We equip arc-welding and machine-tending cells. Our present lifting aids can't reach into the fixtures, so we need a floor-mounted six-axis robot arm; the control cabinet stands beside it and is bought separately.

1. Payload 25 kg, reach 1,887 mm from the base's turning axis to the wrist centre. The load's centre of gravity may lie 80 mm ahead of the tool face and 50 mm off its axis.
2. With that load, the three main axes turn at 150°/s or more and the three wrist axes at 330°/s or more.
3. The base turns at least 150° each way.
4. Repeatability ±0.1 mm at the tool face.
5. The wrist enters a round fixture opening of 280 mm and rolls in it.
6. Mass up to 300 kg, lifted by the cell's crane.
7. It stands on floor plates that we already have, with four M16 anchors on a 300 mm square. Tools fit ISO 9409-1-50-4-M6.
8. The cabinet supplies 230 V motor power. Its two cables end in heavy rectangular hoods, size 24B for motors and brakes and size 10B for encoders. They must come away at the rear.
9. The arm holds its pose when power fails. If the control fails, a runaway of any main axis at full speed and load is stopped mechanically without breaking the structure, and the cell's own fitters can put it right.
10. Welding users fix a wire feeder and their own hoses to the arm.
11. We need 300 a year. The maker is an iron and light-alloy foundry with a machine shop. It can't grind gear flanks, and its tumbler doesn't take large castings.

**Design reasoning**

**What the load asks of six joints**

I number the joints J1 to J6 from the floor. The load's centre lies √(170² + 50²) = 177 mm from the wrist centre, so J5 holds 25 × 9.81 × 0.177 = 43 N m, plus about 2 for its own housing. J4 sees the same with the tool tilted. J6 holds 245 N × 0.05 m = 12 N m.

The link lengths are 180 mm from J1 forward to J2, 760 to J3, then 150 up and 935 forward to the wrist centre. Stretched out, that is 180 + 760 + 947 = 1,887 mm. The worst holding case is J2 with everything level: I estimate 1,198 N m with the load at the tool face, and about 1,220 with its centre where the brief allows it.

**A plain chain, with no balancer**

A parallel link would put the J3 motor low down, but its rods limit how far the arm folds back. A spring balancer would relieve J2, but takes the space behind the arm. I use neither and accept a large J2 unit.

| Joint | Motor, total ratio | Needed to hold | Rated | Speed |
|---|---|---|---|---|
| J1 | 1.8 kW, 123 | acceleration only | 590 N m | 195°/s |
| J2 | 3 kW, 145.6 | about 1,220 | 1,225 | 165°/s |
| J3 | 1.8 kW, 121 | under 550 | 580 | 198°/s |
| J4 | 400 W, 97 | 45 | 76 | 372°/s |
| J5 | 400 W, 96 | 45 | 63 | 375°/s |
| J6 | 400 W, 80 | 12 | 34 | 450°/s |

At J2 the reducer sets the limit: the motor could give 11.5 × 145.6 × 0.8 = 1,340 N m. The J3 figure puts all 24 kg ahead of J4 at the wrist centre, which is pessimistic. J1 to J3 have cycloidal reducers whose own bearings carry the links. The wrist has hollow strain wave units.

J1's bearing is rated for 3,920 N m of tilt. J2's peak of 3,060, the overhang of 132 kg × 9.81 × 0.18 m = 233, and at most 200 from the turret make about 3,490. The accelerating arm's push at J2 comes on top, so the controller has to limit J2's acceleration, and that limit is to be tested. At the bearing's full rating, with the arm over a diagonal of the base, the floor anchor behind it is pulled with 3,920 / 0.424 = 9.2 kN.

**Thirteen leads through a turning base**

A motor on the J1 axis would force the harness into a loop round the outside of the base. I put the motor 100 mm behind the axis instead, and spur gears of 23 and 77 teeth drive a hollow reducer. The gears stand ahead of the reducer, so their 0.08 mm of backlash shrinks to 0.08 / 77 / 36.75 × 1,887 = 0.05 mm at full reach.

Twelve motor and encoder leads and an earth lead stand on the axis in a fixed steel tube. A clip above grips them and turns with the turret. At worst all the twist falls in the free 235 mm: 170° / 0.235 m = 723°/m. I choose torsion cable of the 900°/m class.

**One arm, on one side**

A forked lower arm would need a second bearing line at each end and would enclose the motors. A single box beam on the far side leaves the J2 and J3 motors open to a spanner. Its price is a side moment of 80 kg × 9.81 × 0.178 m = 140 N m. The beam is 85 mm thick, about 170 deep, with 8 mm walls. J2's peak gives 3.06 × 10⁶ / 1.6 × 10⁵ = 19 MPa, where ductile iron yields above 200. The harness windows lie near the middle of the depth, where they cost little.

**A hollow forearm on its own bearings**

The hollow J4 unit has no output bearing. Two 71917 angular contact bearings, back to back, carry the forearm with load centres 70 mm apart. An estimated 1,250 N m at the drives' peaks puts 1,250 / 0.07 = 18 kN on each, about 20 with the forearm's own load, against 45 kN static. A spacer ground to the measured stack sets the preload. In the forearm, even the bare ring of 32 to 40.5 mm radius under the neck's screw pockets sees 1.25 × 10⁶ / 31,800 = 39 MPa, against a yield of at least 165; fatigue at the pockets' corners has still to be worked out.

**A wrist that rolls in 280 mm**

With the wrist motors at the elbow, concentric shafts would fill the hollow forearm. A J6 motor on the tilting part would need cables across J5. Both motors therefore lie across the wrist fork, each with a toothed belt of 5 mm pitch under a side cover. J6's belt turns a cross shaft on the J5 axis, and spiral mitre gears turn the motion forward. The J6 motor must follow J5, which the controller handles. The covers' outer corners lie √(118² + 45²) = 126 mm from the roll axis, so the wrist sweeps 253 mm.

**Castings for 300 a year**

Sand casting suits these hollow links: cores form the cable ways and gear chambers, and machining is left for seats, faces and holes. Welded links would need many fitted bosses. Base, turret and lower arm are ductile iron. From the elbow outward the links are A356, heat-treated to T6, because J2 and J3 carry that mass. Walls have draft, and faces up to 3 mm of stock. The mill chamfers the large castings' edges, since they can't be tumbled. The spur gears are hobbed and case-hardened here, and a gear shop grinds their flanks.

**Stopping a runaway**

Rubber buffers would throw much of the energy back at the arm. J1, J2 and J3 each meet a pin of soft S355 steel 1° past the range. J1's 30 mm stem bends at about 30³ / 6 × 440 MPa = 2 kN m, so an estimated 1.3 kJ bends it by 38°. The thicker shank stays straight and is a slip fit, so a fitter draws the pin out by hand. J1's comes out through a covered hole in the turret. Met from 33 mm up and 155 mm from the axis, it stops the turret with about 2 / 0.033 × 0.155 = 9.4 kN m. With the arm stretched out, most of that tilts J2's bearing, and a good part of it J3's. Before release both bearings must be shown to bear that, or their joints need reducers with stronger ones. J2's equal stem, 137 mm from its axis and met from 36 mm up, tilts J1's bearing with about 2 / 0.036 × 0.137 = 7.6 kN m once the motor is off, and the brake adds at least the 1.2 that it must hold: 8.8, above the rated 3.92. Before release the bearing's short-time rating and the floor anchors must be shown to bear that, or J1 needs a reducer with a stronger bearing, and base and turret new seats for it; a pin that yields within 3.92 wouldn't stop J2's drive and load, 3.06 + 1.2 = 4.3 kN m.

**Cabinet cables and the user's own**

A rear box carries the two connectors. Service loops let the wired panel come 100 mm off. A small board there keeps the encoders' turn counts from a lithium cell. The elbow has four M8 threads for a feeder, and arm and forearm have threads for hose clamps.

**Assembly and service**

The turret is built with the J1 drive and lowered over the cable tube. Then come the J2 drive, the arm, the elbow with J3 and J4, the forearm and the bench-built wrist. The leads of J1 to J4 come with their motors; those of J5 and J6 are plugged in once the wrist is on. The covers come last. Pilots centre the reducers, and diamond pins clock them. Grease plugs are reached from outside, those at the arm's hubs under sheet covers.

**Check against the brief**

1. Reach: met, 1,887 mm. Payload: to be tested. J2 holds about 1,220 of 1,225 N m, which is no reserve; acceleration draws on the peak rating. The moment has to be worked out again from weighed links, and if it passes 1,225 the arm must be lightened or J2 get a larger reducer.
2. Speed: motor speed and ratio allow it; the slowest are J2 at 165°/s and J4 at 372°/s. With the load it is to be tested: lifting at full stretch at 150°/s takes 1,220 × 2.62 / 0.8 = 4.0 kW, which J2's 3 kW motor can give only briefly.
3. Base: met, ±170°. The cable's twist rating must be confirmed by its supplier and tested on the first harness.
4. Repeatability: to be tested.
5. Opening: met, 253 mm.
6. Mass: the budget is 255 kg and my link estimates add up to 269. Both are under 300; to be weighed. Lifting: missed. Two M12 lifting eyes on the turret take the crane's slings; the pose for a level lift is to be tested. The arm's weight stands above them, so on two slings the robot can turn over. Before release the turret needs a third eye, with the centre of gravity between the three. Its place has to be worked out together with the lifting pose: the eye must clear the folded forearm, and its sling the arm and the J2 motor.
7. Floor and tool faces: met, with four 18 mm holes for M16 on a 300 mm square, and four M6 threads on a 50 mm circle round a 31.5 mm recess, as ISO 9409-1-50-4-M6 asks.
8. Cabinet connectors: met, 24B for motors and brakes and 10B for encoders, both on the rear panel.
9. Power failure: every motor has a spring brake; holding is to be tested. Runaway: missed on J2, whose pin loads the J1 bearing with about 8.8 kN m against a rated 3.92. Pins are fitted on J1 to J3; to be tested, J2's once the J1 bearing is cleared for it, and J1's once those of J2 and J3 are.
10. Feeder and hoses: met for fixings, but a feeder's weight must come off the payload. The buyer has still to say what the feeder weighs and what load goes with it.
11. Volume: the processes suit 300 a year; not costed.

The turret's skirt is the hardest place to feed in the mould, so the first castings are radiographed there. The wrist axes have no hard stops, and a J4 that overruns would twist the wrist's leads. J4 turns 400°, so its stop has to travel; J5's housing has only 2 mm on each side in the fork. Stops for both have to be worked out. The model still lacks them, the turret's third lifting eye and a J1 reducer with a stronger bearing.

design.py (build123d, millimetres) builds the pieces and their assembly, and ends with product, the parts list, where each made piece names the folder of its shop programs. Its other words: bodies: what moves as one, the first standing still; joins: how the copies of a body hold; joints: a tree, each at 0 in the pose drawn; couples: gears, screws, belts and cables; cables: drawn only; order: each copy with the way it comes from, and how far; show: about six seconds of the product at work; stands: false if it is held, hung or bolted down; mounted: what a wall, door or bench holds; yearly: how many are made in a year; spec: the ratings, loads, sizes and flows of such a product; drives: what moves each axis; tools: tool points with their payload; unit: two parts of one bought reducer or screw. Part 1 of 5:

FILE: design.py
"""Six-axis industrial robot arm: 25 kg payload, 1887 mm reach."""

import functools
import math
from typing import NamedTuple

from build123d import *


# ---------------------------------------------------------------- kinds of feature and of bought unit


class Seat(NamedTuple):
    """A round machined recess. way is the side it is cut from, such as "+z"; band is how far in from its rim cast metal stands."""

    way: str
    centre: tuple
    floor: float
    d: float
    height: float
    band: float = 0
    lead: float = 0  # lead-in chamfer; a seat that has one is an H7 fit
    spigot: tuple = ()  # diameter and height of a pilot that is left standing in the middle


class Flat(NamedTuple):
    """A machined face or pocket inside an outline of corners (u, v, radius)."""

    way: str
    corners: list
    floor: float
    height: float
    band: float = 0


class Holes(NamedTuple):
    """Holes that are "drilled", "tapped" or "reamed" down from level; sink is a counterbore (diameter, height) above it."""

    way: str
    spots: list
    level: float
    kind: str
    d: float
    depth: float
    through: bool = False
    sink: tuple = ()
    pitch: float = 0  # of a fine thread
    passage: float = 0  # depth of a tap drill's hole that runs on as a grease way


class Chamfer(NamedTuple):
    """The broken edge of the face at floor, round an outline or round a diameter at each spot."""

    way: str
    edge: list | float
    floor: float
    spots: list = ()
    inside: bool = False  # at the mouth of a hole
    short: float = 0  # it leaves out the outline's lower side, and ends so far above it
    size: float = 1  # wide enough to meet a cast wall


class Servo(NamedTuple):
    frame: float
    length: float
    flange: float
    notch: float
    pilot: float
    spigot: float
    pcd: float
    screw: float
    shaft: float
    shaft_l: float
    cap: float
    cap_l: float
    key: tuple  # width, length, middle from the flange
    seal: tuple  # the oil seal in its pilot: bore, outside, width
    shoulder: float  # where the seal's track steps down to the shaft, from the flange
    end: float  # thread in the shaft's end
    socket: float  # thread that its plug screws onto


class Reducer(NamedTuple):
    """Heights count from the flange's seat; the input lies below it and the output above."""

    od: float
    flange: float
    pcd: float
    count: int
    screw: float
    body: float
    back: float
    out_z: float
    out_d: float
    out_pcd: float
    out_count: int
    out_screw: float
    bore: float
    in_d: float = 0
    in_z: float = 0
    in_pcd: float = 0
    in_screw: float = 0


class Gear(NamedTuple):
    module: float
    teeth: int
    width: float
    backlash: float = 0.04


class StopPin(NamedTuple):
    """Heights count from the shoulder between shank and stem."""

    shank: float
    stem: float
    length: float
    groove: float  # for a set screw, down the shank
    head: tuple = ()  # diameter and length


class Connector(NamedTuple):
    """A heavy rectangular bulkhead housing, 43 wide; its lengths run upright."""

    at: tuple
    body: float
    screws: float
    window: float
    levers: tuple


def ring(pcd, count, start=0.0, centre=(0, 0)):
    """Spots on a bolt circle."""
    turns = [math.radians(start + 360 * k / count) for k in range(count)]
    return [(centre[0] + pcd / 2 * math.cos(t), centre[1] + pcd / 2 * math.sin(t)) for t in turns]


def grid(us, vs):
    return [(u, v) for u in us for v in vs]


def frame(u0, u1, v0, v1, r=0):
    """The corners of a rectangle, rounded by r."""
    return [(u0, v0, r), (u1, v0, r), (u1, v1, r), (u0, v1, r)]


def square(centre, side, r):
    return frame(centre[0] - side / 2, centre[0] + side / 2, centre[1] - side / 2, centre[1] + side / 2, r)


def oblong(centre, length, width):
    return frame(centre[0] - length / 2, centre[0] + length / 2, centre[1] - width / 2, centre[1] + width / 2, width / 2)


def drawn_in(corners, by):
    """Such a rectangle, made smaller all round."""
    (u0, v0, r), _, (u1, v1, _), _ = corners
    return frame(u0 + by, u1 - by, v0 + by, v1 - by, r - by)


def lean(height, angle):
    return height * math.tan(math.radians(angle))


def mirrored(half):
    """An outline from its half above the u axis."""
    return [*half, *[(u, -v, *r) for u, v, *r in half[::-1] if v]]


def turned(corners, angle):
    c, s = math.cos(math.radians(angle)), math.sin(math.radians(angle))
    return [(u * c - v * s, u * s + v * c, *r) for u, v, *r in corners]


# ---------------------------------------------------------------- the chain of axes

SHOULDER_X, SHOULDER_Z = 180, 480  # J2 from J1 and from the floor
ARM_L = 760  # J2 to J3
ELBOW_RISE = 150  # J3 up to the forearm axis
FOREARM_L = 935  # J3 forward to the wrist centre
FLANGE_X = 90  # wrist centre to the tool face
J4_X = 219  # J3 forward to the J4 seam
J2_RANGE = [-75, 155]
J2 = (SHOULDER_X, SHOULDER_Z)
J3_Z = SHOULDER_Z + ARM_L
J4_Z = J3_Z + ELBOW_RISE
WRIST_X = SHOULDER_X + FOREARM_L

# ---------------------------------------------------------------- shop standards

STOCK = 3  # machining stock on castings
DRAFT, PAD_DRAFT, MOUNT_DRAFT = 1.5, 4, 3  # of walls, of small pads and bosses, and of mounting faces
BREAK, RUN_OUT = 0.5, 0.6  # a small chamfer; how far any chamfer's cut runs past its edge, as a part of its size
SPOT_FACE, PLUG_SEAT = 1.5, 16  # depth of a seat that is cut into a cast skin; diameter of a grease plug's seat
LEAD = 0.8  # lead-in chamfer of pilots and seats
SLIP, MILLED_SLIP, WIDE_SLIP = 0.03, 0.08, 0.12  # what a shaft or spigot is under its bore: turned, milled, and above 100 across
GRIP = 0.01  # what a bearing's seat is tighter than its ring (k5, M6)
# A pilot centres each flange and a diamond pin clocks it. The pin's lands lie across the radius, so its hole may stand 0.15 nearer or further (0.1 for the small pin).
DOWEL, DOWEL_L, SMALL_DOWEL, DOWEL_GAP = 6, 20, (4, 10), 0.3  # half is an m6 shank and half the head, in two reamed holes; what a blind hole is deeper
DOWEL_PLAY, DOWEL_LAND, DOWEL_FLANK = 0.05, 1, 30  # what the head is under its hole; the width of its two lands; the angle of its four flats
DOWEL_HOLE = DOWEL_L / 2 + DOWEL_GAP
SEAL_LEAD = {20: (1, 2.7), 34: (1.5, 4.1), 40: (1.6, 4.4), 60: (2, 5.5)}  # DIN 3760: the 20 degree lead-in of a shaft that enters a lip, radial and axial
WASHER, LOCK_WASHER = {6: (6.4, 12, 1.6), 8: (8.4, 16, 1.6)}, (4.3, 8, 0.5)  # ISO 7089, DIN 6798 A: bore, outside, thickness
END_WASHER = {4: (20, 2.5), 6: (28, 4)}  # on a shaft's end, by its screw: outside, thickness
END_GAP = 0.5  # a hub stands this far past its shaft, so that the end washer clamps it to the shoulder
PILOT = 3  # depth of the recess that centres a reducer's output
PITCH = {3: 0.5, 4: 0.7, 5: 0.8, 6: 1, 8: 1.25, 10: 1.5, 12: 1.75}
CLEAR = {3: 3.4, 4: 4.5, 5: 5.5, 6: 6.6, 8: 9, 10: 11, 12: 13.5, 16: 18}
HEAD = {3: 5.5, 4: 7, 5: 8.5, 6: 10, 8: 13, 10: 16, 12: 18}  # ISO 4762
SOCKET = {3: 2.5, 4: 3, 5: 4, 6: 5, 8: 6, 10: 8, 12: 10}
RING_DEPTH, RING_WIDTH = 0.8, 1.4  # an O-ring's groove, in cords
KEYWAY = {4: (2.5, 1.8), 5: (3, 2.3), 6: (3.5, 2.8)}  # DIN 6885: depth in the shaft and in the hub

# ---------------------------------------------------------------- bought drives

SERVO_2KW = Servo(130, 115, 12, 24, 110, 6, 145, 8, 22, 40, 76, 47, (6, 25, 24), (25, 40, 7), 7, 6, 24)  # J1 and J3
SERVO_3KW = SERVO_2KW._replace(length=195, socket=28)  # J2
SERVO_400W = Servo(60, 100, 7, 11, 50, 3, 70, 4, 14, 30, 54, 25, (5, 16, 20), (17, 28, 5), 4, 4, 16)  # J4, J5 and J6
SOCKET_BACK, SOCKET_OUT, PLUG_H = 18, 80, 22  # the large servos' socket: from the body's end, from the axis; the plug's block
RV_J1 = Reducer(250, 24, 233, 14, 10, 210, 26, 46, 168, 136, 9, 12, 71, 112, -30, 98, 5)  # size 120C, whose main bearing takes 3920 N m of tilt
RV_J2 = Reducer(221, 22, 204, 18, 8, 186, 25, 55, 160, 124, 12, 12, 42, 40, -43)  # size 125N
RV_J3 = Reducer(183, 18, 168, 16, 8, 152, 20, 50, 128, 100, 9, 10, 42, 40, -117)  # size 60N
SW_J4 = Reducer(147, 11, 132, 12, 5, 115, 32.5, 25, 97, 72, 12, 5, 36, 54, -39.5, 45, 4)  # hollow unit 32
SW_J5 = Reducer(115, 9, 102, 12, 4, 90, 27.5, 21, 76, 57, 12, 4, 29, 42, -33.5, 35.5, 3)  # hollow unit 25
SW_J6 = Reducer(95, 8, 84, 12, 3, 74, 25.5, 19, 62, 46, 8, 4, 21, 34, -31.5, 27.5, 3)  # hollow unit 20
CLOCKING = {  # each reducer, the way that its output looks, and how far its case and its output are turned
    "J1": (RV_J1, "-z", 90, 0), "J2": (RV_J2, "+y", 4.5, 0), "J3": (RV_J3, "+y", 11.25, 0),
    "J4": (SW_J4, "+x", 15, 0), "J5": (SW_J5, "+y", 15, 0), "J6": (SW_J6, "+x", 15, -22.5),
}
RATIO = {"J1": 36.75, "J2": 145.6, "J3": 121, "J4": 50, "J5": 80, "J6": 80}
CENTRE_GEAR, J1_PINION = Gear(2, 77, 18), Gear(2, 23, 20)
J4_GEAR, J4_PINION = Gear(1.5, 58, 17), Gear(1.5, 30, 15)
MITRE, MITRE_SPIRAL, MITRE_ENTRY = Gear(1.5, 32, 8, 0.08), 35, 450  # spiral angle; lead of the twist that the teeth slide into mesh with
BELT_PITCH, BELT_W, PULLEY_TEETH, J5_PULLEY_TEETH = 5, 9, 30, 36  # HTD 5M
J5_BELT_TEETH, J6_BELT_TEETH = 85, 110
INPUT_SEAL, TUBE_SEAL, HUB_SEAL, TILT_SEAL, SHAFT_SEAL = (40, 62, 7), (60, 80, 8), (34, 50, 7), (50, 72, 8), (20, 35, 7)  # bore, outside, width
J1_MOTOR_RING, J4_MOTOR_RING, J1_TUBE_RING, J4_TUBE_RING, CARRIER_RING = (110, 2.5), (50, 1), (78, 2), (34, 1.5), (50, 2.5)  # O-rings: bore, cord
GEAR_BEARING, TILT_BEARING, SHAFT_BEARING = (80, 100, 10), (50, 65, 7), (15, 32, 9)
WAVE_WASHER, WAVE_H, WAVE_PRESS = (90, 99, 0.5), 1.5, 0.2  # behind the gear bearing, which floats: bore, outside, sheet; fitted height; how far it is drawn into the ring

# ---------------------------------------------------------------- hard stops

# J1, J2 and J3 each meet a pin of soft steel 1 degree past both ends of the range. It stops a runaway at full speed and load by bending in its stem, which limits
# the force on the castings: 2 kN m take up J1's 1.3 kJ in 38 degrees and J2's 1.2 kJ in 35, and 1 kN m takes up J3's 450 J in 27. The thicker shank stays straight
# and is a slip fit, so a bent pin is drawn out by hand.
STOP_PIN, J3_STOP_PIN = StopPin(36, 30, 60, 35), StopPin(32, 24, 62, 15, (57, 16))
STOP_HOLE, STOP_BOSS, STOP_MARGIN = 50, 64, 1  # depth of a pin's hole; diameter of its boss; degrees past the range
STOP_COVE, STOP_GROOVE, STOP_SCREW = 2.5, (1.5, 10), (6, 16)  # radius in a pin's corners; depth and width of its groove; the set screw

# ---------------------------------------------------------------- base and connector box

BASE_R, BASE_H, BASE_WALL, BASE_PARTING = 191, 138, 11, 12
DECK_Z = (56, 72)  # under and over the base's deck
J1_OUT_Z = 78  # the J1 carrier's face
J1_SEAT_Z = J1_OUT_Z + RV_J1.out_z
ANCHOR, FOOT_H = 300, 18  # square of the four M16 anchors
ANCHOR_SPOTS = grid((-ANCHOR / 2, ANCHOR / 2), (-ANCHOR / 2, ANCHOR / 2))
FOOT = [(170, -42), (236, -24, 21), (236, 24, 21), (170, 42)]  # along a diagonal
DATUM_PAD = frame(-84, -38, -192, 192, 3)
NECK_X, NECK_Y, NECK_H, NECK_LIP = -226, 118, 136, 156
NECK_BLOCK, NECK_STUD = (-204, 94), (13, 6)  # the blocks at the lip's ends: front, inner side; the round head on each: diameter, height
MARK_ANGLE, MARK_R, MARK_LINE = -143, 215, 1  # the J1 zero marks on base and skirt; half the width of the line in any zero mark
FLOOR_PLATE_D, FLOOR_PLATE_T, FLOOR_PLATE_Z = 352, 2, 9
FLOOR_SPOTS = ring(334, 4, 45)
STOP_R, STOP_Z, STOP_POST = 155, 112, frame(-186, -129, -45, 45, 22)  # the J1 stop pin stands in its hole, and the turret's floor keeps it there
J1_DRAIN, DRAIN_Z, DRAIN_RING = ring(RV_J1.out_pcd, 1, 100)[0], 60, (10, 2)  # spent grease leaves through the carrier, and under the deck to the far side
DRAIN_Y, DRAIN_PLUG = BASE_R - 1, (14, 1.5, 10)  # thread, pitch, length
TUBE_FLANGE, TUBE_BORE, TUBE_TOP = (84, 5), 52, 199  # the J1 cable tube
BUSH_BORE, BUSH_FLANGE, BUSH_BARB, BUSH_SLIT = 36, (56, 3), 0.6, 5  # the bush in the tube's foot keeps the harness on the axis, and lets it slide and turn
BOX_X, BOX_Y, BOX_Z, BOX_WALL = -309, 123, (13, 177), 6
BOX_WINDOW = frame(-84, 84, 28, 118, 12)
BOX_SPOTS = grid((-101, 101), (44, 116))
PANEL_T = 4
PANEL_SPOTS = grid((-112, 112), (24, 166))
POWER_SOCKET = Connector((-78, 89), 120, 130, 108, ((-17, 36), (-72, -52)))  # size 24B: cut-out 35 x 108, screws on 32 x 130
ENCODER_SOCKET = Connector((-20, 68), 73, 83, 60, ((-12, 36),))  # size 10B, which the motor cable's hood doesn't fit: cut-out 35 x 60, screws on 32 x 83
BOARD, BOARD_AT, BOARD_T, SPACER_L = (92, 110), (58, 95), 1.6, 8  # encoder backup board
BOARD_SPOTS = grid((-41, 41), (-50, 50))
HEADERS = grid((-22, -2, 18), (-38, -20))  # the six encoders' headers
FEED_HEADER, CELL_AT, BOARD_CORNER = (8, 4), (0, 36), 3
CELL_PEGS = [(CELL_AT[0] + 23.2 * s, CELL_AT[1] - 6 * s) for s in (-1, 1)]  # the holes that locate the AA holder
BOARD_COVER, BOARD_COVER_T, BOARD_COVER_SPOTS = frame(-54, 54, -69, 69, 12), 2, grid((-30, 30), (-63.5, 63.5))  # carries the board, and comes off with it
LEADS = {"J6": 7, "J3": 10, "J4": 7, "J1": 10, "J5": 7, "J2": 13}  # the cables for power and brake, in the order in which they lie in the base
ENCODER_LEAD, FEED_LEAD, EARTH_LEAD = 5.5, 8, 3.5
CLAMP_X, CLAMP_Z, CLAMP_T, CLAMP_H = -196, 41, 10, 11  # the harness clamp in the base's neck
CLAMP_BITE, CLAMP_WEB, CLAMP_SCREWS = 0.4, 2.5, (-69.5, 13, 69.5)  # into a cable from each side; between two cables; across the neck
CLAMP_SPOTS, BASE_EARTH, PANEL_EARTH = grid((-40, 40), (63,)), (-10, 64), (-25, 150)
LUG_T, LUG_X, LUG_H = 1, 9, 9  # an angled earth lug: thickness, barrel from the screw, height

# ---------------------------------------------------------------- turret

SKIRT_R, SKIRT_Z, DRUM_R, DRUM_Z = 214, (142, 151, 173), 192, 190
LEDGE_Z, DECK_TOP, SADDLE_Z = 277, 335, 378
TURRET_Y, TURRET_WALL = (-125, 118), 10  # the far wall
TURRET_FLOOR = (178, 192)
LEAN = 0.42  # of the shoulder's front
EYES, EYE_BOSSES = [(-85, -160, 320), (-10, 110, 361)], (32, 30)  # seats of the lifting eyes, and the diameters of their bosses
SADDLE_X, RIB_T, RIB_BLEND = 50, 20, 20
RIB = [(-86, DECK_TOP - 8), (-21, SADDLE_Z, 12), (SADDLE_X + 20, SADDLE_Z), (SADDLE_X + 20, DECK_TOP - 8)]
FAR_RIB = [RIB[0], (-44, EYES[1][2] - 3, 8), (12, EYES[1][2] - 3), (26, SADDLE_Z, 6), *RIB[2:]]  # it dips under the far lifting eye
RIB_WINDOW = frame(14, 40, 358, 372, 3)
REAR_LUG, REAR_LUG_Z = frame(-206, -170, -58, 58, 12), 288
FORK_PAD, FORK_PAD_Y, FORK_PAD_Z, FORK_PAD_R = (-41, 17), -160, 356, 2.5
FORK_SPOTS = [(-1, 338), (-25, 305)]
DISC_R, DISC_FAR_R, DISC_Y = 131, 139, 45
DISC_BLEND = [(SADDLE_X + 5, SADDLE_Z - 2), (SHOULDER_X - 40, SADDLE_Z - 2), (SHOULDER_X - 40, 428), (62, 428), (74, 410, 20), (101, SADDLE_Z, 11), (SADDLE_X + 5, SADDLE_Z)]  # from the disc's back into the saddle
J2_PAD = square(J2, 136, 9)
J2_MOTOR_Y, J2_SEAT_Y = 35, 86
J2_OUT_Y = J2_SEAT_Y + RV_J2.out_z
J2_GREASE, GALLERY_ANGLE = (270, 523), 25.5  # the inlet's gallery lies midway between two of the J2 reducer's case screws
J1_MOTOR_X, J1_MOTOR_Z = -CENTRE_GEAR.module * (CENTRE_GEAR.teeth + J1_PINION.teeth) / 2, 200
J1_MOTOR = (J1_MOTOR_X, 0)
J1_MOTOR_SWING = 170  # room for its flange's corners as the motor is turned on its pilot, to take its plug off the J1 axis
J1_INLET_Y, J1_INLET_Z, J1_GREASE_WAY = 178, 203, (62, 68)  # grease goes in from the far side, and down onto the centre gear
BEARING_FLOOR = TURRET_FLOOR[0] + GEAR_BEARING[2] + WAVE_H
STOP_RIB, STOP_SLOT = 9, oblong((0, STOP_R), 84, 44)  # half width of the rib that meets the J1 stop; with J1 at 90 degrees, its pin is lifted through this slot in the floor
STOP_HATCH, STOP_COVER, STOP_COVER_T = oblong((0, STOP_R), 96, 46), oblong((0, STOP_R), 124, 56), 2  # and out through the far ledge, straight above it
STOP_COVER_SPOTS = grid((-55, 55), (STOP_R,))
J2_STOP_R, J2_STOP_ANGLE, J2_STOP_Y = 137, 234, 121
J2_STOP = ring(2 * J2_STOP_R, 1, J2_STOP_ANGLE, J2)[0]
J2_STOP_SIDE = Pos(J2_STOP[0], 0, J2_STOP[1]) * Rot(Y=90 - J2_STOP_ANGLE)  # its x runs out along the pin's set screw
HATCH = frame(-172, 39, -72, 72, 19)
LID, LID_T = [(-179, -94, 46), (46, -94, 12), (46, 94, 12), (-179, 94, 46)], 6
LID_GAP = 2.5  # to the rim of its cast recess
LID_SPOTS = grid((-125, -60, 5), (-83, 83))
LID_RELIEF, LID_RELIEF_DEEP = frame(J1_MOTOR_X - 20, J1_MOTOR_X + 20, -68, -30, 6), 3  # clears the lead duct of the J1 encoder
DOME, DOME_Z, DOME_WALL = (-149, 42, 47, 16), 394, 4.5  # rear, front, half width, corners where it meets the saddle
HARNESS_HOLE, SLEEVE_D = (76, 308), 28  # the harness leaves the turret in a sleeve
COWL, COWL_TOP, COWL_WALL = frame(SHOULDER_X - 32, SHOULDER_X + 32, -62, DISC_Y + 7, 6), 409, 6  # the J2 leads come out of its side, under the motor
COWL_Y, J2_CABLE_HOLE = COWL[0][1], (SHOULDER_X, 391)
PLUG_CHANNEL = (25, COWL_Y - 2, 19)  # half width, where it begins, depth under the plug
ROUND_HOLE, OBLONG_HOLE, GROMMET_WALL = 48, (40, 20), 10  # a lead's connector module passes either hole; the slit grommet goes in after it
GROMMET_LIP, GROMMET_GRIP = 2, 0.4  # its bores are smaller than their cables
J2_LANES, J3_LANES = (-5, 8), (-5, 6)  # of the power and the encoder lead in an oblong grommet
LOOP_CLIP, SMALL_CLIP = (14, -57), (16, 16)  # holds the J1 leads before their plug: screw; bundle, and screw from its axis
CLIP_D, CLIP_X, CLIP_T, CLIP_LINER = SLEEVE_D, 23, 1, 1.8  # P-clip: bundle, screw from its axis, band, rubber
CLIP_Z = CLIP_D / 2 + CLIP_LINER + CLIP_T
LEDGE_CLIP, LEDGE_CLIP_Z = (HARNESS_HOLE[0] + CLIP_X, 150), HARNESS_HOLE[1] - CLIP_Z  # holds the harness where the J2 loop begins
RISER_Z, RISER_BEND = (63, 315), 35  # the harness stands straight on the J1 axis between these heights, and arches over under the cover's dome
RISER_WINDOW = frame(-21, 21, DECK_TOP - LID_T, SADDLE_Z - TURRET_WALL, 8)  # from the dome into the saddle
LID_NOTCH = [*((u, v - 3) for u, v, _ in RISER_WINDOW[:2]), *RISER_WINDOW[2:]]
GASKET_Y, GASKET_T = RISER_WINDOW[1][0] + 10, 12  # the foam seal round that window: half width, thickness before the dome squeezes it
RISER_CLIP, RISER_CLIP_H = 30, 107  # grips the harness at the top of its straight: bore, height over the motor's pad
RISER_CLIP_SPOTS = grid((-30, 30), (0,))
BRACKET_X, BRACKET_Y, BRACKET_T, BRACKET_BEND, BRACKET_TOE = RISER_CLIP / 2 + CLIP_LINER, (42, 68), 4, 4, -27  # carries that clip: face, leg, sheet, inside radius, end of the foot
BRACKET_SPOTS, BRACKET_THREADS = grid((-18, 0), (57,)), [(u, RISER_CLIP_H) for u, _ in RISER_CLIP_SPOTS]
BRACKET_ARM = [(y, RISER_CLIP_H + z, r) for y, z, r in [(BRACKET_Y[1], 9, 4), (-39, 9, 4), (-39, -9, 4), (18, -9, 8), (BRACKET_Y[0], -40, 8)]]

# ---------------------------------------------------------------- lower arm, from J2

ARM_PARTING, ARM_BACK, ARM_RIM, ARM_WALL, ARM_EDGE = 175, 220, 224, 8, 14
ARM_FACE, NECK_FACE = 135, 107  # the near face, and where it steps toward the elbow
ARM_ROWS = [(z, rear, front, ARM_FACE) for z, rear, front in [(40, -93.5, 96), (130, -104, 87), (190, -109, 81), (250, -111, 77), (320, -111, 74),
                                                              (400, -108, 71), (485, -105, 69), (569, -100, 69)]]  # height, rear, front, near face
ARM_NECK = [ARM_ROWS[-1], (648, -90, 76, NECK_FACE), (730, -76, 84, NECK_FACE)]
HUBS = {"J2": (0, 112, 122, J2_OUT_Y), "J3": (ARM_L, 100, 104, 125)}  # height, radius, near rim, reducer face
HUB_WALL, HUB_PLATE, HUB_COVER_T = 11, 18, 2
ARM_BOSSES, ARM_BOSS_D, ARM_HOLE_D = [(-18, 289), (-18, 454)], 52, 24
ARM_BOSS_H, ARM_HOLE_DEPTH = 9, 16
ARM_PAD, ARM_PAD_SCREW, ARM_PAD_Y = frame(55, 76, 533, 572, 3), (64, 555), 131
DOG_R, DOG_Y, DOG_ROOTS = J2_STOP_R + 4, (157, 200), [(-99, 125), (83, 130)]  # two dogs on the J2 hub meet the stop pin's outer end with a radial face; where their backs run into the arm
DOG_PLAY = STOP_MARGIN + math.degrees(math.asin(STOP_PIN.stem / 2 / J2_STOP_R))
DOG_ANGLES = (J2_STOP_ANGLE + J2_RANGE[0] - DOG_PLAY, J2_STOP_ANGLE + J2_RANGE[1] + DOG_PLAY)
ARM_LUGS = [[(66, 240), (77, 262, 30), (95, 300, 3), (66, 313)], [(66, 618), (85, 624, 3), (78, 668), (66, 668)], frame(-119, -96, 370, 402, 10)]
ARM_CLAMP_SPOTS = [(-18, 216), (6, 216), (-27, 196), (-7, 196)]
ARM_NECK_SPOTS = [(27, 609), (46, 612), (19, 588), (43, 592)]
ARM_NECK_FLAT = 6  # these four lie on the slope, and each starts on a spot face
ARM_VENT = (-87, 495)
ARM_EARTH, ARM_EARTH_D, ARM_DRAINS = (35, 347), 18, [(-77, 89), (72, 93)]
HARNESS_X, ARM_WINDOWS, ARM_CLIPS = -15, [(294, 398), (508, 612)], (270, 636)
ARM_CLIP_PADS, ARM_PAD_FOOT = [frame(HARNESS_X - 14, HARNESS_X + CLIP_X + 13, z - 12, z + 12, 6) for z in ARM_CLIPS], ARM_BACK - 2

# ---------------------------------------------------------------- elbow, from J3

ELBOW_R, ELBOW_REAR, ELBOW_TOP, ELBOW_SLOPE = 110, -94, 92, 55
ELBOW_Y, ELBOW_ROOM_Y, ELBOW_WALL = (-78, 70), (-38, 46), 8
BARREL_R = 83
SCOOP = [(89, 260), (89, 172, 50), (28, 139, 40), (-18, ELBOW_TOP + 0.5, 60), (-60, ELBOW_TOP + 0.5), (-60, 260)]
SHELF = [(-90, 80), (-90, 97, 6), (-67, 121, 8), (115, 121), (115, 80)]
J3_MOTOR_Y, J3_PAD = -50, square((0, 0), 132, 22)
J3_SEAT_Y, J3_SEAT_D = HUBS["J3"][3] - RV_J3.out_z, RV_J3.od + 3
J4_AXIS = (0, ELBOW_RISE)
J4_MOTOR = (0, ELBOW_RISE - J4_GEAR.module * (J4_GEAR.teeth + J4_PINION.teeth) / 2)
J4_MOTOR_X, J4_SEAT_X, J4_PAD = 128, 200, frame(-29.5, 29.5, 54, 181, 5)
EAR, EAR_Y = [(-28, 191, 2), (135, 191), (135, 245), (-28, 245, 9)], (-30, -18)
EAR_SPOTS, EAR_SLOT = grid((-5, 57), (199, 231)), frame(3, 53, 203, 227, 12)
EAR_PAD = [(-10, 194, 3), (68, 194, 17), (68, 236, 17), (-10, 236, 3)]  # the low land round its recess and threads
EAR_FACE = EAR_Y[0] - 1.5
BARS, BAR_Y, BAR_Z, BAR_SPOTS_Y = [(95, 113), (179, 197)], 42, 259, (-28, 28)  # mounts for a wire feeder
BAR_PLANS, BAR_FOOT = [frame(a - 2, b + 2, -BAR_Y - 2, BAR_Y + 2, 4) for a, b in BARS], ELBOW_RISE + 66
HUMP_Z, GREASE_BOSS, GREASE_D, GREASE_Z = 250, (143, 0), 27, 270
GREASE_FOOT = HUMP_Z - 5
ELBOW_LUGS = [(frame(-108, -85, -6, 44, 2), (-48, -10)), (frame(-112, -85, -32, 20, 2), (36, 68))]
MARK = 15  # half the height of the J4 zero marks
CLIP_LUG, CLIP_LUG_Z, ELBOW_CLIP = frame(68, 111, 60, 100, 4), 136, (80, 89)
J3_CABLE_HOLE = (0, -82)
J3_STOP, J3_STOP_Y = ring(264, 1, 51.5)[0], 101  # the pin's head meets the arm's flanks
J3_FINGER = frame(-112, -102, -8, 8, 2)  # carries the J3 zero mark over to the arm's hub
J3_INLET, J3_INLET_X = (52, 0), -109
J4_DRAIN, J4_DRAIN_SEAT, SLOPE_AT = (0, 148), ELBOW_R - SPOT_FACE, Rot(Y=90 - ELBOW_SLOPE)  # the J4 grease outlet, in the sloping front
ELBOW_DRAIN, ELBOW_DRAINS = 10, ((0, 4), (4, 76))  # of the cable space: at its bottom, and where its slope meets the J4 wall
HOOD_R, HOOD_TOP, HOOD_L = 32, 41, 72
HOOD_WALL, HOOD_SEAT = 2.5, 3
HOOD_CORNER = 24  # the hood's top corners fall away from the ear's cast underside
NOTCH_HALF, NOTCH_H, SHUT_OFF = 16, HOOD_L - 9, 4  # the cables' notch in the hood: half width at its top, height, and the lean of its sides
J4_TUBE, J4_TUBE_SPOTS = (34, 28, 112, 4), ring(49, 4, 45)  # outside, bore, length, flange
HOOD_SPOTS = [(-24.5, 0), (0, 24.5), (0, -24.5)]

# ---------------------------------------------------------------- forearm, from the J4 seam

COLLAR_R, COLLAR_L = 81, 79
TUBE_ROWS = [(58, COLLAR_L), (50.5, 303), (59, 333)]  # radius, place
FOREARM_END, SPIGOT = 348, (76, 4)  # the pilots at both ends of the tube
ROOT_GRIP, ROOT_SPOTS, ROOT_DOWEL = 9, ring(101, 8, 22.5), (0, 50)
# A back-to-back pair of angular contact bearings carries the forearm, so the J4 unit has only torque. Their load centres lie 70 apart:
# the 1250 N m that the drives' peaks can put on them are 20 kN on a bearing of 45 kN static.
J4_BEARING, J4_SHOULDER, J4_RACES = (85, 120, 18), 4, (96, 110)  # size 71917; the shoulder between the two; the shoulders of the inner and outer rings
J4_SPACER = 4  # between the front inner ring and the hub's shoulder: it is ground so that the pair is preloaded when the hub seats on the unit's output
HOUSING_D, HOUSING_PILOT, COLLAR_BORE = 146, 150, 150  # the bearing housing stands still inside the collar
HUB_D, HUB_T, HUB_L, HUB_PILOT = 148, 10, 56, 58  # the J4 hub: disc, length, spigot in the unit's output
HUB_X, HOUSING_X = J4_SEAT_X + SW_J4.out_z - J4_X, J4_SEAT_X + SW_J4.flange - J4_X
J4_BEARING_X = (HUB_X, HUB_X + J4_BEARING[2] + J4_SHOULDER)
HOUSING_END, HUB_END = J4_BEARING_X[1] + J4_BEARING[2], HUB_X + HUB_L
COLLAR_SPOTS = [spot for spot in ring(SW_J4.pcd, SW_J4.count) if round(spot[0])]  # between the case screws; none at top and bottom, so that a driver passes the forearm's pads
COLLAR_DOWEL, COLLAR_GRIP, HUB_GRIP = (0, -54), 9, 42
TUBE_PADS, TUBE_PAD_Z, TUBE_PAD_FOOT = (134, 247), 65, 44
TUBE_PAD_PLANS = [frame(x - 11, x + 11, -19, 19, 6) for x in TUBE_PADS]
POCKET_X, POCKET_W, POCKET_FLOOR = (281, 336), 41, 40.5
NECK_SPOTS = ring(98, 6)
NECK_DOWEL = (0, 49)

# ---------------------------------------------------------------- wrist, from its centre

NECK_U = J4_X + FOREARM_END - FOREARM_L
NECK_R, NECK_END = 59, -343
NECK_LINE = (-362, -351)
WEB_U, WRIST_LANES = -355, (5, 4.5)  # the web whose grommet grips the wrist's four leads, and their places in it
WRIST_H, NOSE_U, NOSE_R = 66, -10, 81  # half height; middle and radius of the round end
WRIST_Y = 86  # half width
WRIST_ROWS = [(-257, 65, 66, 43), (-229, WRIST_H, 86.5, 62)]  # place, half height, edge of the top, edge of the side
FORK_Y, THROAT_U, FORK_BORE = 50, -88, SW_J5.body + 1
TILT_Y, TILT_R, TILT_NOSE_R, TILT_BORE, TILT_FLOOR = 48, 46, 47, 66, -38
J5_OUT_Y = -46
CHEEK_Y = SW_J5.out_z - SW_J5.flange - J5_OUT_Y  # the shoulder that the J5 unit and the support cap bear on
J6_OUT_X = 78
J6_SEAT_X = J6_OUT_X - SW_J6.out_z
J5_MOTOR_U, J6_MOTOR_U, WRIST_MOTOR_Y = -129.9, -200, 77  # centre distances of the two belts
BAY, BAY_LEDGE = frame(-238, -94, -34, 34, 5), frame(-240, -92, -50, 50, 11)
PLATE, PLATE_SPOTS, PLATE_SLOT = (62, 96, 4), grid((-20, 20), (-42, 42)), 5  # motor plates
CAM_D, CAM_THROW, CAM_V = 14, 2.5, 41  # the eccentric that pushes a motor plate to tension its belt; its screw from the motor's axis
BELT_Y, PULLEY_L = 101.5, 20
COVER_H, COVER_WALL, COVER_HEAD = 32, 4, 6
COVER_FOOT, COVER_TOP = (-264, 37, -226, 64, NOSE_R - 2), (-232, 43, -226, 45, 58)  # rear, half height there, shoulder, half height, nose radius
COVER_SPOTS = [*grid((-199, -126, -52), (-57, 57)), *grid((-255,), (-33, 33))]
NIPPLE_BOSS, NIPPLE_U, NIPPLE_Y = 11, 76, SW_J5.flange / 2 - SW_J5.out_z + J5_OUT_Y  # its long shank passes the fork and screws into the J5 unit's flange
J5_PORTS, J5_PORT_DEPTH = (0, -90), 7  # the unit's grease inlet, forward, and its outlet, on top
J5_RELIEF, J6_RELIEF = (6, 5, 8, 5, 4), (10, 7, 14, 4, 5)  # they let out spent grease and warm air: thread, its length, head, its height, socket
TILT_PORT_Z, TILT_MARK, TILT_MARK_Z = 43, frame(-5, 5, 34, 47, 2), 62  # the plugs of the J6 grease bath, which is filled through the relief plug's hole; the J5 zero mark
TRUNNION_D, TRUNNION_T, TRUNNION_Y = 88, 5, (42, 82)
TRUNNION_SPOTS = ring(77, 6, 30)
SHAFT_SEAL_Y = TRUNNION_Y[0] + SHAFT_SEAL[2]  # the seal keeps the J6 grease bath off the bearings and the belt
SHAFT_BEARING_Y = (SHAFT_SEAL_Y + 1, TRUNNION_Y[1] - SHAFT_BEARING[2])
MITRE_FRONT, MITRE_HUB = 21, 36  # from the apex
MITRE_SHIM = (12, 18, 0.5)  # DIN 988, chosen to set the backlash
TOOL_D, TOOL_PCD, TOOL_RECESS = 63, 50, (31.5, 6)  # ISO 9409-1-50-4-M6

# ---------------------------------------------------------------- modelling helpers

AXES = {"x": Vector(1, 0, 0), "y": Vector(0, 1, 0), "z": Vector(0, 0, 1)}
CUT = Mode.SUBTRACT


def point(axis, level, u, v):
    """The point at level along an axis; u and v are the other two coordinates, in the order x, y, z."""
    return Vector({"x": (level, u, v), "y": (u, level, v), "z": (u, v, level)}[axis[-1]])


def sense(way):
    return -1 if way[0] == "-" else 1


def facing(way, level, centre=(0, 0), turn=0):
    """The place at level whose z looks along way, such as "-y"."""
    across = AXES["y" if way[-1] == "x" else "x"]
    return Plane(point(way, level, *centre), across, AXES[way[-1]] * sense(way)).location * Rot(Z=turn)


def outline(corners, place):
    """A closed wire through corners (u, v) or (u, v, radius); place puts a corner into space."""
    spots, runs = [place(*c[:2]) for c in corners], []
    for k, (here, corner) in enumerate(zip(spots, corners)):
        back, on = (spots[k - 1] - here).normalized(), (spots[(k + 1) % len(spots)] - here).normalized()
        r, half = corner[2] if len(corner) > 2 else 0, math.radians(back.get_angle(on)) / 2
        leg = r / math.tan(half)
        runs.append([here + back * leg, here + (back + on).normalized() * (r / math.sin(half) - r), here + on * leg] if r else [here])
    edges = []
    for run, after in zip(runs, runs[1:] + runs[:1]):
        if len(run) == 3:
            edges.append(Edge.make_three_point_arc(*run))
        if (after[0] - run[-1]).length > 1e-5:
            edges.append(Edge.make_line(run[-1], after[0]))
    return Wire(edges)


def section(corners, axis, level):
    return Face(outline(corners, functools.partial(point, axis, level)))


def pad(corners, axis, start, end, draft=0, edge=0, mode=Mode.ADD):
    """Extrudes an outline along an axis from start to end, with draft, and rounds the edge at its end."""
    way = AXES[axis] * math.copysign(1, end - start)
    sketch = section(corners, axis, start)
    if sketch.normal_at().dot(way) < 0:
        sketch = section(corners[::-1], axis, start)
    solid = extrude(sketch, abs(end - start), taper=draft, mode=Mode.PRIVATE).solid()
    if edge:
        solid = solid.fillet(edge, solid.faces().sort_by(Axis((0, 0, 0), way))[-1].edges())
    add(solid, mode=mode)


def parted(corners, axis, start, parting, end, edge=0):
    """A pad with draft both ways from a parting plane."""
    pad(corners, axis, parting, start, DRAFT)
    pad(corners, axis, parting, end, DRAFT, edge)


def spun(profile, axis="z", centre=(0, 0)):
    """The solid that a profile of (radius, level) or (radius, level, corner radius) gives about an axis."""
    sketch = Face(outline(profile, lambda r, level: point(axis, level, centre[0] + r, centre[1])))
    return Solid.revolve(sketch, 360, Axis(point(axis, 0, *centre), AXES[axis[-1]]))


def turn(profile, axis="z", centre=(0, 0), mode=Mode.ADD):
    add(spun(profile, axis, centre), mode=mode)


def boss(d, axis, centre, start, end, draft=0, edge=0, mode=Mode.ADD):
    top = d / 2 - abs(end - start) * math.tan(math.radians(draft))
    turn([(0, start), (d / 2, start), (top, end, edge), (0, end)], axis, centre, mode)


def blend(part, r):
    """Rounds the edges along which the last feature met the piece."""
    fillet(part.edges(Select.NEW), r)


def ring_groove(way, centre, face, o_ring, band):
    """The groove of an O-ring round the mouth of a bore."""
    bore, cord = o_ring
    deep, wide = RING_DEPTH * cord, RING_WIDTH * cord
    return Seat(way, centre, face - sense(way) * deep, bore + 2 * wide, deep, band + wide)


def sealed_pilot(name, way, centre, face, o_ring, depth, band, lead):
    """A pilot bore with such a groove."""
    groove = ring_groove(way, centre, face, o_ring, band)
    return {f"{name} groove": groove, name: Seat(way, centre, face - sense(way) * depth, o_ring[0], depth - groove.height, band, lead)}


def dowel_size(unit):
    return (DOWEL, DOWEL_L) if unit.od > 150 else SMALL_DOWEL


def dowel_spot(unit, part, start=0, hand=1, centre=(0, 0)):
    """The dowel that clocks a reducer's "case" or "output" stands midway between its first two screws."""
    pcd, count = (unit.pcd, unit.count) if part == "case" else (unit.out_pcd, unit.out_count)
    return ring(pcd, 1, hand * (start + 180 / count), centre)[0]


def dowel_hole(axis, part, way, level, centre=(0, 0), through=0):
    """The hole in a link that takes that dowel; through is the wall, if it goes right through."""
    unit, looks, case, output = CLOCKING[axis]
    d, length = dowel_size(unit)
    spot = dowel_spot(unit, part, case if part == "case" else output, -1 if looks in ("-z", "+y") else 1, centre)
    return Holes(way, [spot], level, "reamed", d, through or length / 2 + DOWEL_GAP, bool(through))


def stop_thread(way, pin, face, centre=(0, 0)):
    """The hole for the set screw that reaches into a stop pin's groove; the pin lies along y."""
    return Holes(way, [(face - pin.groove, centre[1])], centre[0] + sense(way) * STOP_BOSS / 2, "tapped", STOP_SCREW[0], (STOP_BOSS - pin.shank) / 2, True)


def tap_drill(holes):
    """Diameter and depth of the hole that is drilled for a tap or a reamer."""
    if holes.kind == "reamed":
        return holes.d - 0.2, holes.depth + (0 if holes.through else 1)
    pitch = holes.pitch or PITCH[holes.d]
    return round(holes.d - pitch + 0.01, 1), holes.passage or holes.depth + (0 if holes.through else math.ceil(3 * pitch))


def with_mouths(cuts, *names):
    """The cuts, with a chamfer at the mouths of the holes that are named."""
    return {**cuts, **{f"{name} mouth": Chamfer(cut.way, cut.d, cut.level, cut.spots, True, size=BREAK) for name, cut in cuts.items() if name.startswith(names)}}


def chamfer_cutters(cut):
    axis, over = cut.way[-1], RUN_OUT * cut.size
    low = cut.floor - sense(cut.way) * (cut.size + over)
    if cut.spots:
        r, side = cut.edge / 2, -1 if cut.inside else 1
        return [spun([(r - side * cut.size, cut.floor), (r + side * over, low), (r + side * over, cut.floor)], axis, spot) for spot in cut.spots]
    wide = drawn_in(cut.edge, -over)
    with BuildPart(mode=Mode.PRIVATE) as wedge:
        pad(wide, axis, low, cut.floor)
        pad(wide, axis, low, cut.floor, 45, mode=CUT)
        if cut.short:
            (u0, v0, _), (u1, _, _) = wide[:2]
            end = v0 + over + cut.short
            pad(frame(u0 - 1, u1 + 1, v0 - 1, end), axis, cut.floor - 5, cut.floor + 5, mode=CUT)
            for u in (u0, u1):  # it runs out in the cutter's cone
                turn([(0, low), (cut.size + over, cut.floor), (0, cut.floor)], axis, (u, end))
    return wedge.solids()

def cutters(cut):
    """What one machined feature takes away."""
    s = sense(cut.way)
    if isinstance(cut, Chamfer):
        return chamfer_cutters(cut)
    if isinstance(cut, Flat):
        return [Solid.extrude(section(cut.corners, cut.way, cut.floor), AXES[cut.way[-1]] * s * cut.height)]
    if isinstance(cut, Seat):
        r, top = cut.d / 2, cut.height
        mouth, middle = [(r, top - cut.lead), (r + cut.lead, top)] if cut.lead else [(r, top)], [(0, 0)]
        if cut.spigot:
            a, h = cut.spigot[0] / 2, cut.spigot[1]
            middle = [(0, h), (a - LEAD, h), (a, h - LEAD), (a, 0)]
        return [spun([(a, cut.floor + s * h) for a, h in [*middle, (r, 0), *mouth, (0, top)]], cut.way, cut.centre)]
    r, over = cut.d / 2, 2 * cut.through
    tip = [(0, -cut.depth - over), (r, -cut.depth - over)]
    if cut.kind != "drilled" and not cut.through:
        core, deep = tap_drill(cut)
        tip = [(0, -deep), (core / 2, -deep), (core / 2, -cut.depth), (r, -cut.depth)]
    mouth = [(r, 0), (cut.sink[0] / 2, 0), (cut.sink[0] / 2, cut.sink[1]), (0, cut.sink[1])] if cut.sink else [(r, 1), (0, 1)]
    return [spun([(a, cut.level + s * h) for a, h in tip + mouth], cut.way, spot) for spot in cut.spots]


def machine(cuts):
    """Takes the machined features off the piece that is being built, one by one."""
    for cut in cuts.values():
        add(cutters(cut), mode=CUT)


# ---------------------------------------------------------------- base


@functools.cache
def base_skin():
    seat = J1_OUT_Z + PILOT + STOCK
    with BuildPart() as base:
        turn([(0, -STOCK), (BASE_R - 0.4, -STOCK), (BASE_R, BASE_PARTING), (BASE_R - 2.5, BASE_H, 3), (BASE_R - 12, BASE_H, 3),
              (BASE_R - 14, DECK_Z[1], 8), (100, DECK_Z[1], 5), (96, seat, 2), (0, seat)])  # drum, with the well of the J1 reducer
        for angle in range(45, 360, 90):
            parted(turned(FOOT, angle), "z", -STOCK, BASE_PARTING, FOOT_H + 2, 2)
        parted(DATUM_PAD, "z", -STOCK, BASE_PARTING, FOOT_H)
        pad(STOP_POST, "z", DECK_Z[1] - 1, STOP_Z + STOCK, DRAFT)
        parted(turned(frame(BASE_R - 10, MARK_R, -10, 10, 6), MARK_ANGLE), "z", -STOCK, BASE_PARTING, BASE_H, 1.5)  # rib with the J1 zero mark
        pad(turned(frame(MARK_R - 5, MARK_R + 2, -MARK_LINE - 0.2, MARK_LINE + 0.2), MARK_ANGLE), "z", BASE_H + 1, BASE_H - 20, DRAFT, mode=CUT)
        with BuildPart(mode=Mode.PRIVATE) as neck:
            pad(frame(NECK_X - STOCK - 4, -120, -NECK_Y - 2, NECK_Y + 2, 4), "z", BASE_PARTING, NECK_H, 1.1, 4)
            pad(frame(NECK_X - STOCK - 3, NECK_X + 5, -NECK_Y + 5, NECK_Y - 5), "z", NECK_H - 10, NECK_LIP, DRAFT)
            for side in (5 - NECK_Y, -NECK_BLOCK[1]), (NECK_BLOCK[1], NECK_Y - 5):
                pad(frame(NECK_X, NECK_BLOCK[0], *side), "z", NECK_H - 10, NECK_LIP, DRAFT)
                boss(NECK_STUD[0], "z", ((NECK_X + NECK_BLOCK[0]) / 2, sum(side) / 2), NECK_LIP - 1, NECK_LIP + NECK_STUD[1], 3, 1.5)
            boss(2 * BASE_R - 16, "z", (0, 0), 0, NECK_LIP, mode=CUT)
            pad(frame(-300, NECK_X - STOCK, -150, 150), "z", 0, NECK_LIP, mode=CUT)
        add(neck.part)
    return base.part


@functools.cache
def base_room():
    """The cable space under the deck and in the neck."""
    with BuildPart() as room:
        boss(2 * (BASE_R - BASE_WALL), "z", (0, 0), -STOCK - 5, DECK_Z[0], DRAFT, 6)
        for angle, spot in zip(range(45, 360, 90), FLOOR_SPOTS):  # a rib and a screw boss toward each foot
            pad(turned(frame(88, BASE_R, -5, 5), angle), "z", DECK_Z[0] + 1, 24, DRAFT, 3, CUT)
            pad(turned(frame(157, BASE_R + 9, -10, 10, 9), angle), "z", DECK_Z[0] + 1, FLOOR_PLATE_Z - STOCK, mode=CUT)
        pad(frame(J1_DRAIN[0] - 12, J1_DRAIN[0] + 12, J1_DRAIN[1] - 18, BASE_R + 9, 11), "z", DECK_Z[0] + 1, DRAIN_Z - 12, DRAFT, 5, CUT)  # round the grease drain
        way = TUBE_SEAL[0] / 2 + 3
        turn([(0, DECK_Z[0] - 5), (way + 12, DECK_Z[0] - 5), (way, DECK_Z[0] + 7, 8), (way, J1_OUT_Z + 12), (0, J1_OUT_Z + 12)])  # flared, where the cables turn up
        with BuildPart(mode=Mode.PRIVATE) as neck:
            pad(BOX_WINDOW, "x", NECK_X - STOCK - 5, -140)
            pad(frame(BASE_WALL - NECK_Y, NECK_Y - BASE_WALL, BASE_PARTING + BASE_WALL, NECK_H - BASE_WALL, 6), "x", NECK_X + 20, -120)
            boss(2 * BASE_R - 2, "z", (0, 0), DECK_Z[0] - 3, BASE_H, mode=CUT)
            pad(frame(-50, 50, DECK_Z[0] - 2, 74, 4), "x", -170, CLAMP_X - STOCK, mode=CUT)  # the harness clamp's pad
        add(neck.part)
    return room.part


BASE_CUTS = {
    "Foot face": Flat("-z", frame(-228, 228, -228, 228, 30), 0, STOCK + 1, 104),
    "Floor plate lands": Seat("-z", (0, 0), FLOOR_PLATE_Z, FLOOR_PLATE_D + 3, FLOOR_PLATE_Z, 22),
    "Floor plate threads": Holes("-z", FLOOR_SPOTS, FLOOR_PLATE_Z, "tapped", 5, 10),
    "Carrier screw holes": Holes("-z", ring(RV_J1.out_pcd, RV_J1.out_count), DECK_Z[0] + 2, "drilled", CLEAR[12], J1_OUT_Z - DECK_Z[0] - 2, True, (20, 4)),
    "Reducer boss": Seat("+z", (0, 0), J1_OUT_Z + PILOT, 200, STOCK + 1, 68),
    "Carrier pilot": Seat("+z", (0, 0), J1_OUT_Z, RV_J1.out_d, PILOT, 52, LEAD),
    "Cable tube seat": Seat("+z", (0, 0), J1_OUT_Z - TUBE_FLANGE[1], TUBE_FLANGE[0], TUBE_FLANGE[1], 10, LEAD),
    "Carrier dowel": dowel_hole("J1", "output", "+z", J1_OUT_Z),
    "Grease drain": Holes("+z", [J1_DRAIN], J1_OUT_Z - RING_DEPTH * DRAIN_RING[1], "drilled", 8, J1_OUT_Z - DRAIN_Z, sink=(DRAIN_RING[0] + 2 * DRAIN_RING[1], RING_DEPTH * DRAIN_RING[1] + 1)),
    "Stop post": Seat("+z", (-STOP_R, 0), STOP_Z, STOP_PIN.shank + 10, STOCK + 1),
    "Stop pin hole": Seat("+z", (-STOP_R, 0), STOP_Z - STOP_HOLE, STOP_PIN.shank, STOP_HOLE, 0, LEAD),
    "Anchor holes": Holes("-z", ANCHOR_SPOTS, 0, "drilled", CLEAR[16], FOOT_H + 2, True),
    "Anchor hole mouths": Chamfer("+z", CLEAR[16], FOOT_H + 2, ANCHOR_SPOTS, True, size=BREAK),
    "Box face": Flat("-x", frame(-NECK_Y - 20, NECK_Y + 20, -6, NECK_LIP + 18, 25), NECK_X, STOCK + 1, 70),
    "Box threads": Holes("-x", BOX_SPOTS, NECK_X, "tapped", 6, 15),
    "Clamp pad": Flat("-x", frame(-56, 56, DECK_Z[0] - 8, 80, 6), CLAMP_X, STOCK + 1),
    "Clamp threads": Holes("-x", CLAMP_SPOTS, CLAMP_X, "tapped", 6, 12),
    "Earth thread": Holes("-x", [BASE_EARTH], CLAMP_X, "tapped", 4, 9),
}
BASE_DRAINS = {
    "Grease outlet": Holes("+y", [(J1_DRAIN[0], DRAIN_Z)], DRAIN_Y, "tapped", DRAIN_PLUG[0], 15, pitch=DRAIN_PLUG[1], passage=round(DRAIN_Y - J1_DRAIN[1]) + 6),
    "Water drain": Holes("+y", [(20, DECK_Z[1] + 5)], BASE_R - 2, "drilled", 8, 22, True),
}


def make_base():
    with BuildPart() as base:
        add(base_skin())
        add(base_room(), mode=CUT)
        machine({**BASE_CUTS, **BASE_DRAINS})
    return base.part


@functools.cache
def box_casting():
    front, rear = NECK_X + 2, BOX_X - 2
    with BuildPart() as box:
        pad(frame(-BOX_Y, BOX_Y, *BOX_Z, 6), "x", front, rear, 1)
        with BuildPart(mode=Mode.PRIVATE) as room:
            inset = BOX_WALL + 1.5
            pad(frame(-BOX_Y + inset, BOX_Y - inset, BOX_Z[0] + inset, BOX_Z[1] - inset, 8), "x", rear - 1, NECK_X - 8, 1.1, 3)
            for spot in PANEL_SPOTS:
                boss(18, "x", spot, NECK_X, rear - 2, 1.1, mode=CUT)
        add(room.part, mode=CUT)
        pad(BOX_WINDOW, "x", NECK_X - 12, front + 1, 2, mode=CUT)
    return box.part


BOX_FACE = frame(-BOX_Y - 14, BOX_Y + 14, BOX_Z[0] - 14, BOX_Z[1] + 14, 25)
BOX_CUTS = {
    "Neck face": Flat("+x", BOX_FACE, NECK_X, 3, 78),
    "Panel face": Flat("-x", BOX_FACE, BOX_X, 3, 40),
    "Neck screw holes": Holes("-x", BOX_SPOTS, NECK_X - 7, "drilled", CLEAR[6], 7, True, (12, 3)),
    "Panel threads": Holes("-x", PANEL_SPOTS, BOX_X, "tapped", 5, 12),
}


def make_connector_box():
    with BuildPart() as box:
        add(box_casting())
        machine(BOX_CUTS)
    return box.part


# ---------------------------------------------------------------- turret


def leaning(inset, bottom, top):
    """The shoulder's body: the drum's front, leaning forward as it rises, between the two side walls."""
    r, near, far = DRUM_R - 1 - inset, TURRET_Y[0] + inset, TURRET_Y[1] - inset
    with BuildPart() as body:
        sections = []
        for z in (bottom, top):
            x = LEAN * (z - DRUM_Z)
            plan = [(SADDLE_X + inset, near), (x + 156 - inset / 2, near, 62 - inset), (x + r + 19, 0, r * 0.9), (x + 160 - inset / 2, far, 20 - inset), (SADDLE_X + inset, far)]
            sections.append(section(plan, "z", z))
        loft(sections, ruled=True)
    return body.part


def plug_channel(wall, mode=CUT):
    """The saddle falls away behind the J2 plug, so that plug and leads can be drawn down off the socket. wall: how much larger all round."""
    (half, start, drop), near, top = PLUG_CHANNEL, TURRET_Y[0] - 10, SADDLE_Z + 20
    for side in (-1, 1):
        pad([(start, SADDLE_Z + 1 - wall), (near, SADDLE_Z - drop - wall), (near, top), (start, top)], "x", SHOULDER_X, SHOULDER_X + side * (half + wall), edge=5, mode=mode)


@functools.cache
def turret_skin():
    near, far = TURRET_Y
    with BuildPart() as turret:
        turn([(0, J1_SEAT_Z - STOCK), (129, J1_SEAT_Z - STOCK), (129, 150, 3), (116, 160, 4), (116, TURRET_FLOOR[0], 6), (DRUM_R - 10, TURRET_FLOOR[0], 8), (DRUM_R - 6, SKIRT_Z[0], 2),
              (SKIRT_R - 8, SKIRT_Z[0], 2), (SKIRT_R - 6, SKIRT_Z[1]), (SKIRT_R, SKIRT_Z[1] + 1, 2), (SKIRT_R - 0.5, SKIRT_Z[2], 5), (DRUM_R, DRUM_Z - 2, 5),
              (DRUM_R - 1.5, DECK_TOP, 4), (0, DECK_TOP)])  # skirt and drum
        for side in (-220, near), (far, 220):  # ledges
            pad(frame(side[0], side[1], LEDGE_Z, DECK_TOP + 20, 4), "x", -220, 220, mode=CUT)
        with BuildPart(mode=Mode.PRIVATE) as shoulder:
            add(leaning(0, DRUM_Z - 12, SHOULDER_Z))
            pad([(0, SADDLE_Z), (SHOULDER_X, SADDLE_Z), (SHOULDER_X, 500), (0, 500)], "y", near - 5, far + 5, mode=CUT)
            turn([(0, near + 1), (DISC_R - 15, near + 1), (DISC_R - 1, DISC_Y + 5), (0, DISC_Y + 5)], "y", J2)  # gussets beside the motor
            pad(DISC_BLEND, "y", near + 1, J2_STOP_Y - STOP_HOLE - 7)
            pad([(DISC_Y + 6, 640), (DISC_Y + 6, SHOULDER_Z + 8), (-12, 403, 140), (near + 8, SADDLE_Z), (near - 9, SADDLE_Z), (near - 9, 640)], "x", 0, 340, mode=CUT)
            with BuildPart(mode=Mode.PRIVATE) as pocket:
                turn([(0, near - 9), (DISC_R - 27, near - 9), (DISC_R - 13, DISC_Y + 7), (0, DISC_Y + 7)], "y", J2)
                pad(frame(0, 340, 300, SADDLE_Z), "y", near - 10, far, mode=CUT)
            add(pocket.part, mode=CUT)
        add(shoulder.part)
        turn([(0, DISC_Y), (DISC_R, DISC_Y, 5), (DISC_FAR_R, far, 2), (0, far)], "y", J2)
        pad(J2_PAD, "y", DISC_Y + 1, J2_MOTOR_Y - STOCK, MOUNT_DRAFT)
        blend(turret, 4)
        boss(28, "y", J2_GREASE, DISC_Y + 1, DISC_Y - 9, 10, 3)
        blend(turret, 3)
        pad(COWL, "z", SADDLE_Z - 1, COWL_TOP, edge=3)
        plug_channel(0)
        boss(STOP_BOSS, "y", J2_STOP, J2_STOP_Y + STOCK, J2_STOP_Y - STOP_HOLE - 8)
        top = SHOULDER_Z + DISC_FAR_R + 5
        pad(frame(SHOULDER_X - 22, SHOULDER_X + 22, far - 24, far - 1, 3), "z", top - 14, top, 5, 2)  # J2 zero mark
        pad(frame(SHOULDER_X - MARK_LINE, SHOULDER_X + MARK_LINE, top - 1.5, top + 1), "y", far - 25, far, mode=CUT)
        pad(RIB, "y", near, near + RIB_T, edge=3)
        pad(FAR_RIB, "y", far, far - RIB_T, edge=3)
        rib, corner = near + RIB_T, SADDLE_X - RIB_BLEND
        pad([(corner - 1, rib), (SADDLE_X, rib, RIB_BLEND), (SADDLE_X, rib + RIB_BLEND + 1), (SADDLE_X + 5, rib + RIB_BLEND + 1), (SADDLE_X + 5, rib - 5), (corner - 1, rib - 5)], "z", DECK_TOP - 1, SADDLE_Z)
        pad(RIB_WINDOW, "y", near - 1, rib + 4, mode=CUT)
        pad(REAR_LUG, "z", REAR_LUG_Z, DECK_TOP, edge=3)
        pad(frame(*FORK_PAD, FORK_PAD_Y - STOCK, near + 5, 3), "z", LEDGE_Z - 2, FORK_PAD_Z, edge=FORK_PAD_R)
        blend(turret, 2.4)
        boss(EYE_BOSSES[0], "z", EYES[0][:2], LEDGE_Z - 2, EYES[0][2] + STOCK, 1)
        blend(turret, 3)
        boss(EYE_BOSSES[1], "z", EYES[1][:2], LEDGE_Z - 2, EYES[1][2] + STOCK)
        pad(frame(HARNESS_HOLE[0] - 8, LEDGE_CLIP[0] + 7, LEDGE_CLIP[1] - 10, LEDGE_CLIP[1] + 10, 6), "z", LEDGE_Z - 2, LEDGE_CLIP_Z)
        pad(turned(frame(DRUM_R - 6, SKIRT_R + 3, -17, 17, 2), MARK_ANGLE), "z", SKIRT_Z[1] + 2, DRUM_Z + 5, 2, 2)  # J1 zero mark
        blend(turret, 1.9)
        pad(turned(frame(DRUM_R + 4, SKIRT_R + 3, -17, 17, 2), MARK_ANGLE), "z", SKIRT_Z[1] + 2, SKIRT_Z[0] + 1, 2)
        pad(turned(frame(MARK_R - 0.5, MARK_R + 5, -MARK_LINE, MARK_LINE), MARK_ANGLE), "z", SKIRT_Z[0], DRUM_Z, mode=CUT)
        for angle in (0, 180):
            pad(turned(frame(DRUM_R + 4, SKIRT_R + 2, -24, 24, 3), angle), "z", SKIRT_Z[0] + 1, SKIRT_Z[2] + 2, edge=2)
        boss(70, "z", J1_MOTOR, TURRET_FLOOR[0] + 2, 145)  # the wall round the J1 pinion
        pad(frame(112, DRUM_R - 4, -STOP_RIB, STOP_RIB), "z", TURRET_FLOOR[0] + 2, SKIRT_Z[0] + 3)  # the rib that meets the J1 stop
    return turret.part
